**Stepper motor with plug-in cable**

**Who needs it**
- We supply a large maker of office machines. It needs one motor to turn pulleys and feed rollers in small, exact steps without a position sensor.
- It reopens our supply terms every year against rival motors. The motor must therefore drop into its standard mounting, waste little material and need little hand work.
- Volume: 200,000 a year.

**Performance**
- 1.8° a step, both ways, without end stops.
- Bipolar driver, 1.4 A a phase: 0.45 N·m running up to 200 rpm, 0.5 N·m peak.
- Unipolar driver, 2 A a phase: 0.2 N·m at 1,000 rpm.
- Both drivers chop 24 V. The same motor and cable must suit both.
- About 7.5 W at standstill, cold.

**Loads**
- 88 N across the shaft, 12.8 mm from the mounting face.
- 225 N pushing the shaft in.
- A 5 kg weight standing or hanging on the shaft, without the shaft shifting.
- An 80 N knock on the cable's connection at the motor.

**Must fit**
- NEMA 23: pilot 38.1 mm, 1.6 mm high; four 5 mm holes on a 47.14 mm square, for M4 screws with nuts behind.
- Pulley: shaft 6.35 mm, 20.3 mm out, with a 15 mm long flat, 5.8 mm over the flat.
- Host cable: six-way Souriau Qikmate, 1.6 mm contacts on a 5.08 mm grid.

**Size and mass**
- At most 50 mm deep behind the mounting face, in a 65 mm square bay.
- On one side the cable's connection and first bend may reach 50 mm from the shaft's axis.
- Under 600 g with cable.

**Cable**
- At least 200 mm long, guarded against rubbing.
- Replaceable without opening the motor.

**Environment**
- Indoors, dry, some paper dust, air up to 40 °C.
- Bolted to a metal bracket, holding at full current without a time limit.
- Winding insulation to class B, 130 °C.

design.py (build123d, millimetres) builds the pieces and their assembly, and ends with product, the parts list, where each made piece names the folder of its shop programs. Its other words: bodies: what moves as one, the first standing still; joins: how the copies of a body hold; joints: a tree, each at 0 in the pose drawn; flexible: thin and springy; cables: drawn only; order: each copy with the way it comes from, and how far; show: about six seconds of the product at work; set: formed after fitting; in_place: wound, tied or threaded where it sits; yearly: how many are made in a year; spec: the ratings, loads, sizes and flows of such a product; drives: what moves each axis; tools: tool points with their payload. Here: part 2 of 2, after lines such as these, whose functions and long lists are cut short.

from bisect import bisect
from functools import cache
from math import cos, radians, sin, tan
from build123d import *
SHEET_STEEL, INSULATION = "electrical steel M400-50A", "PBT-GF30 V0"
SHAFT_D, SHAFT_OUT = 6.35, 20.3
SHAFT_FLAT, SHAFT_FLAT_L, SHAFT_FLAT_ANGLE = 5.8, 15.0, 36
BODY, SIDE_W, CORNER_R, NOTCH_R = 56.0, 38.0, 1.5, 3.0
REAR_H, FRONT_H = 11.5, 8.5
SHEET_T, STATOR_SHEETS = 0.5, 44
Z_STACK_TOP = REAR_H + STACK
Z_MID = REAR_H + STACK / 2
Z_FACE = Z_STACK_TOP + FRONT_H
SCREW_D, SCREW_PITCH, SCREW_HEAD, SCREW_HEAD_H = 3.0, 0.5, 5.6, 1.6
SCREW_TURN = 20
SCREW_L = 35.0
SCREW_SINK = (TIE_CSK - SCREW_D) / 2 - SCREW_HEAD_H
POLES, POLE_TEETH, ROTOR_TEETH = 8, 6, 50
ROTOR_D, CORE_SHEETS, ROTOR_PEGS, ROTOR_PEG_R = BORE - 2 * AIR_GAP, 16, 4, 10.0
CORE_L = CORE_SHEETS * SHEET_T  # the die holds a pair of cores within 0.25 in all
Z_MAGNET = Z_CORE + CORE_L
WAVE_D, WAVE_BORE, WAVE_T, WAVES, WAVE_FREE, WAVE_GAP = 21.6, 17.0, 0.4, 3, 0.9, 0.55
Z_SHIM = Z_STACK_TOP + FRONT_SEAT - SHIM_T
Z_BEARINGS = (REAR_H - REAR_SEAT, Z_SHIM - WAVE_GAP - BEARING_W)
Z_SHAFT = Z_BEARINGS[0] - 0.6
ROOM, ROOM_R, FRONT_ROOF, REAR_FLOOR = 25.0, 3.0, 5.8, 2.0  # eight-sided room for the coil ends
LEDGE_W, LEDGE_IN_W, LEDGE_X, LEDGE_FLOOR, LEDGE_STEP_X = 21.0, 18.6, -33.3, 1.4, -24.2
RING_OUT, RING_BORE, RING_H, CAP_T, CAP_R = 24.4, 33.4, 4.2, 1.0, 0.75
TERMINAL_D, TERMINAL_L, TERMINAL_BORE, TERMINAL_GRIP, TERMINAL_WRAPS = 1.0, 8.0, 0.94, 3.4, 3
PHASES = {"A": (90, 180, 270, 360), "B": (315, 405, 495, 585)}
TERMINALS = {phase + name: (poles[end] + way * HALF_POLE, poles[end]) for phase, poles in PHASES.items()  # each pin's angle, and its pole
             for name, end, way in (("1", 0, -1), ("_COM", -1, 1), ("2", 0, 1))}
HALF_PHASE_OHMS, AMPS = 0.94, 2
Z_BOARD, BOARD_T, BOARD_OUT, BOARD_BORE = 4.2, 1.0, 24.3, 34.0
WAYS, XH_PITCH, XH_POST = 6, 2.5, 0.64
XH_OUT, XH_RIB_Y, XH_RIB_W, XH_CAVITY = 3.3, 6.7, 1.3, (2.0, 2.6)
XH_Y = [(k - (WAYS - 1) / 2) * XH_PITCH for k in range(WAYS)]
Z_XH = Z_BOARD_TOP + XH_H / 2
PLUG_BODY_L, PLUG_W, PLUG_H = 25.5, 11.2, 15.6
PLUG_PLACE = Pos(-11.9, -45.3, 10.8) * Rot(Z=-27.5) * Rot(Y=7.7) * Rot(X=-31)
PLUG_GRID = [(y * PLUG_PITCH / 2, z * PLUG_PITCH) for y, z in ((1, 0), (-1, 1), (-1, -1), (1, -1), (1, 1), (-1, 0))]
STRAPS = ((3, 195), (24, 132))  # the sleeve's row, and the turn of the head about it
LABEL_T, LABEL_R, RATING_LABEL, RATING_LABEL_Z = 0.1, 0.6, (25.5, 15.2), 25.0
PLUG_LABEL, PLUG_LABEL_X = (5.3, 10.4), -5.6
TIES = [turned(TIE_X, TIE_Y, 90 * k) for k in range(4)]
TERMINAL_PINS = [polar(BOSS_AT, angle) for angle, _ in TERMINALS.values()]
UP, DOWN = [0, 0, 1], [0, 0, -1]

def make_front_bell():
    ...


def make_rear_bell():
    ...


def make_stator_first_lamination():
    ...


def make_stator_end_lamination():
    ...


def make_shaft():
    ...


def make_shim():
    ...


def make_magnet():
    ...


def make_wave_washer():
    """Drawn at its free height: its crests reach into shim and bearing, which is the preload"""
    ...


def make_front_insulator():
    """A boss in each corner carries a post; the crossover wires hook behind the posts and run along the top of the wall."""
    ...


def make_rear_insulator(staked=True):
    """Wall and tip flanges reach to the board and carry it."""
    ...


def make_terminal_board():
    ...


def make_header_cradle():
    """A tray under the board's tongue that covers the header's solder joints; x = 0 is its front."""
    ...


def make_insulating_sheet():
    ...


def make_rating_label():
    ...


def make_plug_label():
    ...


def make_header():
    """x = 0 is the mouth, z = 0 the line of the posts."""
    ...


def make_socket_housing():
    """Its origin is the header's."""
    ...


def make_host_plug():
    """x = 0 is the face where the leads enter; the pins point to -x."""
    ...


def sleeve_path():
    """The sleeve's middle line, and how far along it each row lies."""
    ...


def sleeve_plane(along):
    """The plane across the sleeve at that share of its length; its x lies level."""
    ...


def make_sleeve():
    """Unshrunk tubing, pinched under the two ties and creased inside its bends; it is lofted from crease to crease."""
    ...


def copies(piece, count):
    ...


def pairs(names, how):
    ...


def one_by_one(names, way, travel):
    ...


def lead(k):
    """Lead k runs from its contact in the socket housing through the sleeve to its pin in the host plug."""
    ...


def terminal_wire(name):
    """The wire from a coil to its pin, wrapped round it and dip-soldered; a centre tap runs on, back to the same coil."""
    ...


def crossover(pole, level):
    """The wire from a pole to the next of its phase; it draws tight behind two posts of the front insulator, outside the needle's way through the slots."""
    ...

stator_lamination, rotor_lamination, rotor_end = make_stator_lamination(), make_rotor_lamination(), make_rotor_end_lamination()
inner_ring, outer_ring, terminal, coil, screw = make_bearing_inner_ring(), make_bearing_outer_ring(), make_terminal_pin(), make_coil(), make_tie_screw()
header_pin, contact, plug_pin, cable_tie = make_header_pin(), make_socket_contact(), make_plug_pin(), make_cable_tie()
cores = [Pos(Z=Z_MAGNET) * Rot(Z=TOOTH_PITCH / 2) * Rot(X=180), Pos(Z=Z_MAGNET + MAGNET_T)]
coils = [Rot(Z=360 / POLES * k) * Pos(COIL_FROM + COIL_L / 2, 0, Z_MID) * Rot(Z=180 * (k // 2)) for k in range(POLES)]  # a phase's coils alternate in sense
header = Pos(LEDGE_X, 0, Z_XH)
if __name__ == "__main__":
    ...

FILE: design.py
    assembly = Compound(children=[
        Pos() * make_rear_bell(),  # Rear bell-1
        Pos(Z=Z_STACK_TOP) * make_front_bell(),  # Front bell-1
        Pos(Z=REAR_H) * make_stator_first_lamination(),  # Stator first lamination-1
        *[Pos(Z=REAR_H + k * SHEET_T) * stator_lamination for k in range(1, STATOR_SHEETS - 1)],  # Stator lamination
        Pos(Z=Z_STACK_TOP - SHEET_T) * make_stator_end_lamination(),  # Stator end lamination-1
        Pos(Z=Z_STACK_TOP) * make_front_insulator(),  # Front insulator-1
        Pos(Z=REAR_H) * Rot(X=180) * make_rear_insulator(),  # Rear insulator-1
        *[Pos(x, y, REAR_H - RING_H + TERMINAL_GRIP) * terminal for x, y in TERMINAL_PINS],  # Terminal pin
        *[place * coil for place in coils],  # Coil
        Pos(Z=Z_BOARD) * make_terminal_board(),  # Terminal board-1
        Pos(LEDGE_X, 0, LEDGE_FLOOR) * make_header_cradle(),  # Header cradle-1
        header * make_header(),  # Header-1
        *[header * Pos(Y=y) * header_pin for y in XH_Y],  # Header pin
        Pos(Z=REAR_FLOOR) * make_insulating_sheet(),  # Insulating sheet-1
        Pos(Z=Z_SHAFT) * Rot(Z=SHAFT_FLAT_ANGLE) * make_shaft(),  # Shaft-1
        *[core * Pos(Z=k * SHEET_T) * rotor_lamination for core in cores for k in range(CORE_SHEETS - 1)],  # Rotor lamination
        *[core * Pos(Z=CORE_L - SHEET_T) * rotor_end for core in cores],  # Rotor end lamination
        Pos(Z=Z_MAGNET) * make_magnet(),  # Magnet-1
        *[Pos(Z=z) * inner_ring for z in Z_BEARINGS],  # Bearing inner ring
        *[Pos(Z=z) * outer_ring for z in Z_BEARINGS],  # Bearing outer ring
        Pos(Z=Z_SHIM - WAVE_GAP / 2) * make_wave_washer(),  # Wave washer-1
        Pos(Z=Z_SHIM) * make_shim(),  # Shim-1
        *[Pos(x, y, Z_FACE - SCREW_SINK) * Rot(Z=SCREW_TURN) * screw for x, y in TIES],  # Tie screw
        Plane.YZ.offset(BODY / 2).location * Pos(Y=RATING_LABEL_Z) * make_rating_label(),  # Rating label-1
        header * make_socket_housing(),  # Socket housing-1
        *[header * Pos(Y=y) * contact for y in XH_Y],  # Socket contact
        Pos() * make_sleeve(),  # Sleeve-1
        *[sleeve_plane(sleeve_path()[1][row]).location * Rot(Z=turn) * cable_tie for row, turn in STRAPS],  # Cable tie
        PLUG_PLACE * make_host_plug(),  # Host plug-1
        *[PLUG_PLACE * Pos(0, y, z) * Rot(Y=-90) * plug_pin for y, z in PLUG_GRID],  # Plug pin
        PLUG_PLACE * Pos(PLUG_LABEL_X, 0, PLUG_H / 2) * make_plug_label(),  # Plug label-1
    ])

STATOR_STACK = ["Stator first lamination-1", *copies("Stator lamination", STATOR_SHEETS - 2), "Stator end lamination-1"]
ROTOR_SHEETS = copies("Rotor lamination", 2 * CORE_SHEETS - 2)
CORES = [ROTOR_SHEETS[:CORE_SHEETS - 1] + ["Rotor end lamination-1"], ROTOR_SHEETS[CORE_SHEETS - 1:] + ["Rotor end lamination-2"]]
COILS, COIL_PINS, SCREWS = copies("Coil", POLES), copies("Terminal pin", len(TERMINALS)), copies("Tie screw", len(TIES))
HEADER_PINS, CONTACTS, PLUG_PINS = copies("Header pin", WAYS), copies("Socket contact", WAYS), copies("Plug pin", WAYS)
PLUG_AXES = Plane(PLUG_PLACE)
PULLEY_AT = [0, 0, Z_FACE + SHAFT_OUT - SHAFT_FLAT_L / 2]
HEADER, BEARING = "JST S6B-XH-A-1 header, 6 ways, 3 A", "BEARING 608"  # shielded and greased, 608ZZ

product = {
    "name": "Hybrid stepper motor, size 23, with harness",
    "yearly": 200000,
    "pieces": {
        "Front bell": {"folder": "front_bell", "material": "aluminium A380", "finish": "aluminium"},
        "Rear bell": {"folder": "rear_bell", "material": "aluminium A380", "finish": "aluminium",
                      "threads": [{"male": False, "d": SCREW_D, "pitch": SCREW_PITCH, "from": [x, y, REAR_H], "to": [x, y, 0]} for x, y in TIES]},
        "Stator lamination": {"folder": "stator_lamination", "material": SHEET_STEEL, "finish": "black paint"},
        "Stator first lamination": {"folder": "stator_first_lamination", "material": SHEET_STEEL, "finish": "black paint"},
        "Stator end lamination": {"folder": "stator_end_lamination", "material": SHEET_STEEL, "finish": "black paint"},
        "Rotor lamination": {"folder": "rotor_lamination", "material": SHEET_STEEL, "finish": "steel"},
        "Rotor end lamination": {"folder": "rotor_end_lamination", "material": SHEET_STEEL, "finish": "steel"},
        "Shaft": {"folder": "shaft", "material": "stainless steel 303", "finish": "stainless steel"},
        "Front insulator": {"folder": "front_insulator", "material": INSULATION, "finish": "white plastic"},
        "Rear insulator": {"folder": "rear_insulator", "material": INSULATION, "finish": "white plastic", "set": True},
        "Coil": {"folder": "coil", "material": "copper", "finish": "copper"},  # enamelled winding wire
        "Terminal board": {"folder": "terminal_board", "material": "FR4", "finish": "green plastic"},
        "Header cradle": {"folder": "header_cradle", "material": INSULATION, "finish": "#e6e4d8 plastic"},
        "Insulating sheet": {"folder": "insulating_sheet", "material": "PET", "finish": "white plastic"},
        "Rating label": {"folder": "rating_label", "material": "PET", "finish": "#b4b0ac plastic"},
        "Plug label": {"folder": "plug_label", "material": "PET", "finish": "white plastic"},
        "Magnet": {"bought": "ring magnet NdFeB N38SH 28 x 11 x 1, axially oriented, supplied unmagnetised", "finish": "nickel", "grams": 4},
        "Bearing inner ring": {"bought": BEARING, "finish": "steel", "grams": 4},
        "Bearing outer ring": {"bought": BEARING, "finish": "steel", "grams": 8},
        "Wave washer": {"bought": "wave spring washer for 608 bearings, 21.6 x 17 x 0.4, 0.9 free, 63 N at 0.55", "material": "spring steel", "finish": "blackened steel", "grams": 0.45, "flexible": True},
        "Shim": {"bought": "DIN 988 shim ring 16 x 22 x 0.5", "material": "steel", "finish": "steel", "grams": 0.7},
        "Terminal pin": {"bought": "coil former terminal pin 1 x 8, knurled, tinned brass", "material": "brass", "finish": "tin", "grams": 0.05},
        "Tie screw": {"bought": "ISO 7046 M3x35 countersunk screw, cross recess, yellow zinc, with locking patch", "material": "steel", "finish": "brass", "grams": 2,
                      "threads": [{"male": True, "d": SCREW_D, "pitch": SCREW_PITCH, "from": [0, 0, -SCREW_HEAD_H], "to": [0, 0, -SCREW_L]}]},
        "Header": {"bought": HEADER, "material": "PA6", "finish": "#e6e4d8 plastic", "grams": 0.5},
        "Header pin": {"bought": HEADER, "material": "brass", "finish": "tin", "grams": 0.04},
        "Socket housing": {"bought": "JST XHP-6 socket housing", "material": "PA6", "finish": "white plastic", "grams": 0.4},
        "Socket contact": {"bought": "JST SXH-001T-P0.6 crimp contact, 3 A", "material": "phosphor bronze", "finish": "tin", "grams": 0.07},
        "Sleeve": {"bought": "Versafit polyolefin heat-shrink sleeve, unshrunk", "material": "polyolefin", "finish": "#262628 rubber", "grams": 2, "flexible": True},
        "Cable tie": {"bought": "cable tie 2.5 x 100, nylon", "material": "PA6", "finish": "#dcdcd4 plastic", "grams": 0.15, "flexible": True},
        "Host plug": {"bought": "Souriau Qikmate SMS6P-1 cable plug, 6 ways", "material": "PA6", "finish": "black plastic", "grams": 5},
        "Plug pin": {"bought": "Souriau Trim Trio size 16 crimp pin, gilt, 13 A", "material": "brass", "finish": "gold", "grams": 0.6},
    },
    "bodies": {
        "stator": ["Rear bell-1"],
        "rotor": ["Shaft-1", *CORES[0], *CORES[1], "Magnet-1", *copies("Bearing inner ring", 2)],
    },
    "joins": [
        # The pegs interlock in the die, 0.02 tight; the half-shear tool has one size for peg and pit
        *pairs(STATOR_STACK, "press"), *pairs(CORES[0], "press"), *pairs(CORES[1], "press"),
        *[[sheet, "Shaft-1", "press"] for sheet in CORES[0][:-1] + CORES[1]],  # the rearmost sheet lies over the undercut
        *[[inner, "Shaft-1", "press"] for inner in copies("Bearing inner ring", 2)],
        ["Magnet-1", CORES[0][0], "glue"], ["Magnet-1", CORES[1][0], "glue"],
        *[[coil, insulator, "linked"] for coil in COILS for insulator in ("Front insulator-1", "Rear insulator-1")],
        ["Rear insulator-1", "Terminal board-1", "stake"],
        *[[pin, "Rear insulator-1", "press"] for pin in COIL_PINS],
        *[[pin, "Terminal board-1", "solder"] for pin in COIL_PINS + HEADER_PINS],
        *[[contact, "Socket housing-1", "snap"] for contact in CONTACTS],
        *[[contact, pin, "press"] for contact, pin in zip(CONTACTS, HEADER_PINS)],  # a spring grip that unplugs by hand
        *[[pin, "Host plug-1", "snap"] for pin in PLUG_PINS],
        *[[tie, "Sleeve-1", "tie"] for tie in copies("Cable tie", 2)],
        ["Rating label-1", STATOR_STACK[STATOR_SHEETS // 2], "glue"],  # it sticks to the paint of some thirty sheets
        ["Plug label-1", "Host plug-1", "glue"],
    ],
    "joints": [{"name": "shaft", "type": "hinge", "on": "stator", "moves": "rotor", "at": [0, 0, Z_MID], "axis": UP}],
    "drives": [{"joint": "shaft", "by": [STATOR_STACK[10], CORES[0][8]], "rated": 0.45, "peak": 0.5, "speed": 6000, "brake": False}],
    # A bare motor has no payload; this is a weight that stands or hangs on the shaft
    "tools": [{"on": "Shaft-1", "at": PULLEY_AT, "payload_kg": 5}],
    # Supply: the host's 24 V chopper, through the host plug; it also stops the motor. It gives 2 A a phase from the centre tap through one half winding
    # (0.94 ohm; the inner half 6% less, the outer 6% more), or 1.4 A end to end, no more: 7.5 W cold either way.
    # In still air of 40 C the winding then reaches 120 C at most, of the 130 C of class B; on the metal bracket that the header's 85 C calls for, 88 C, and the case 70 C.
    # Phase B (coils 2, 4, 6, 8): red, white (centre tap), blue. Phase A (coils 1, 3, 5, 7): green, yellow (centre tap), black.
    # The leads are 22 AWG and the XH contacts bear 3 A. There is no brake, encoder, sensor or fan.
    # The leads are crimped at both ends and carry the sleeve and the host plug; the winding is soldered to its six pins, and these to the board.
    "cables": [*[lead(k) for k in range(WAYS)], *[terminal_wire(name) for name in TERMINALS],
               *[crossover(pole, 2 * k + half) for k, poles in enumerate(PHASES.values()) for pole in poles[:-1] for half in range(2)]],
    "order": [
        {"group": "stator", "steps": [
            {"put": [STATOR_STACK[0]]}, *one_by_one(STATOR_STACK[1:], UP, 2),  # stacked in the die, then painted, honed and chamfered as one
            {"put": ["Front insulator-1"], "from": UP, "travel": 15},
            {"group": "pinned insulator", "steps": [{"put": ["Rear insulator-1"]}, {"put": COIL_PINS, "from": DOWN, "travel": 8}]},
            {"put": ["@pinned insulator"], "from": DOWN, "travel": 15},
            {"put": COILS, "in_place": "wound"},  # the winder wraps the pins itself; a dip in solder strips and joins the wraps
            {"group": "board", "steps": [{"put": ["Terminal board-1"]}, {"put": ["Header-1", *HEADER_PINS], "from": UP, "travel": 6}]},
            {"put": ["@board"], "from": DOWN, "travel": 15}]},
        {"group": "rotor", "steps": [
            {"put": ["Shaft-1"]},
            {"group": "rear core", "steps": [{"put": [CORES[0][0]]}, *one_by_one(CORES[0][1:], DOWN, 2)]},
            {"put": ["@rear core"], "from": UP, "travel": 50},  # pressed up to the collar
            {"put": ["Magnet-1"], "from": UP, "travel": 45},  # still unmagnetised; the knurl's crests centre it
            {"group": "front core", "steps": [{"put": [CORES[1][0]]}, *one_by_one(CORES[1][1:], UP, 2)]},
            # Pawls in the tooth gaps of both cores hold them half a tooth apart while the knurl bites; the press stops at a set force.
            # The teeth are then ground on the shaft, and the rotor is washed and oiled before it gets its bearings.
            {"put": ["@front core"], "from": UP, "travel": 45},
            {"put": ["Bearing inner ring-1", "Bearing outer ring-1"], "from": DOWN, "travel": 12},
            {"put": ["Bearing inner ring-2", "Bearing outer ring-2"], "from": UP, "travel": 35}]},
        # The motor is built face down in a nest, so that shim, washer, film and cradle lie where they are put.
        {"put": ["Front bell-1"]},
        {"put": ["Shim-1"], "from": DOWN, "travel": 12},  # chosen by the stack's height, gauged under the screws' load, and the span over the bearings
        {"put": ["Wave washer-1"], "from": DOWN, "travel": 12},
        {"put": ["@stator"], "from": DOWN, "travel": 15},
        {"put": ["@rotor"], "from": DOWN, "travel": 65},  # between centres: the nest's quill comes up through the bell and leads it clear of the bore
        {"put": ["Insulating sheet-1", "Header cradle-1"], "from": DOWN, "travel": 15},
        {"put": ["Rear bell-1"], "from": DOWN, "travel": 15},
        {"put": SCREWS, "from": UP, "travel": 40},
        # The closed motor is magnetised along its axis in a pulse coil, then tested for resistance, insulation and torque.
        {"put": ["Rating label-1"], "from": [1, 0, 0], "travel": 5},
        # The harness is built aside on its leads, tested, and plugged in whole
        {"group": "socket", "steps": [{"put": ["Socket housing-1"]}, {"put": CONTACTS, "from": [-1, 0, 0], "travel": 10}]},
        {"put": ["@socket"], "from": [-1, 0, 0], "travel": 8},
        {"put": ["Sleeve-1"], "in_place": "threaded"},
        {"put": copies("Cable tie", 2), "in_place": "tied"},
        {"group": "plug", "steps": [{"put": ["Host plug-1"]}, {"put": PLUG_PINS, "from": list(PLUG_AXES.x_dir), "travel": 35},
                                    {"put": ["Plug label-1"], "from": list(PLUG_AXES.z_dir), "travel": 5}]},
        {"put": ["@plug"], "from": [-0.6, -0.8, 0], "travel": 30},
    ],
    "show": [*[{"move": {"shaft": 90 * k}, "seconds": 0.5} for k in range(1, 5)],
             {"move": {"shaft": 1080}, "seconds": 2, "steady": True}, {"move": {"shaft": 0}, "seconds": 2}],
    "spec": {"grams": 495,  # 470 for the motor and an estimated 25 for the harness
             "volts": 24, "watts": round(len(PHASES) * HALF_PHASE_OHMS * AMPS ** 2, 1), "mates": [["Front bell-1", "NEMA 23"]],
             "loads": [{"on": "Shaft-1", "newtons": 88, "way": [0, 1, 0], "at": PULLEY_AT}, {"on": "Shaft-1", "newtons": 225, "way": DOWN, "at": PULLEY_AT},
                       {"on": "Socket housing-1", "newtons": 80, "way": [1, 0, 0], "at": [LEDGE_X - XH_OUT, 0, Z_XH]}]},
}
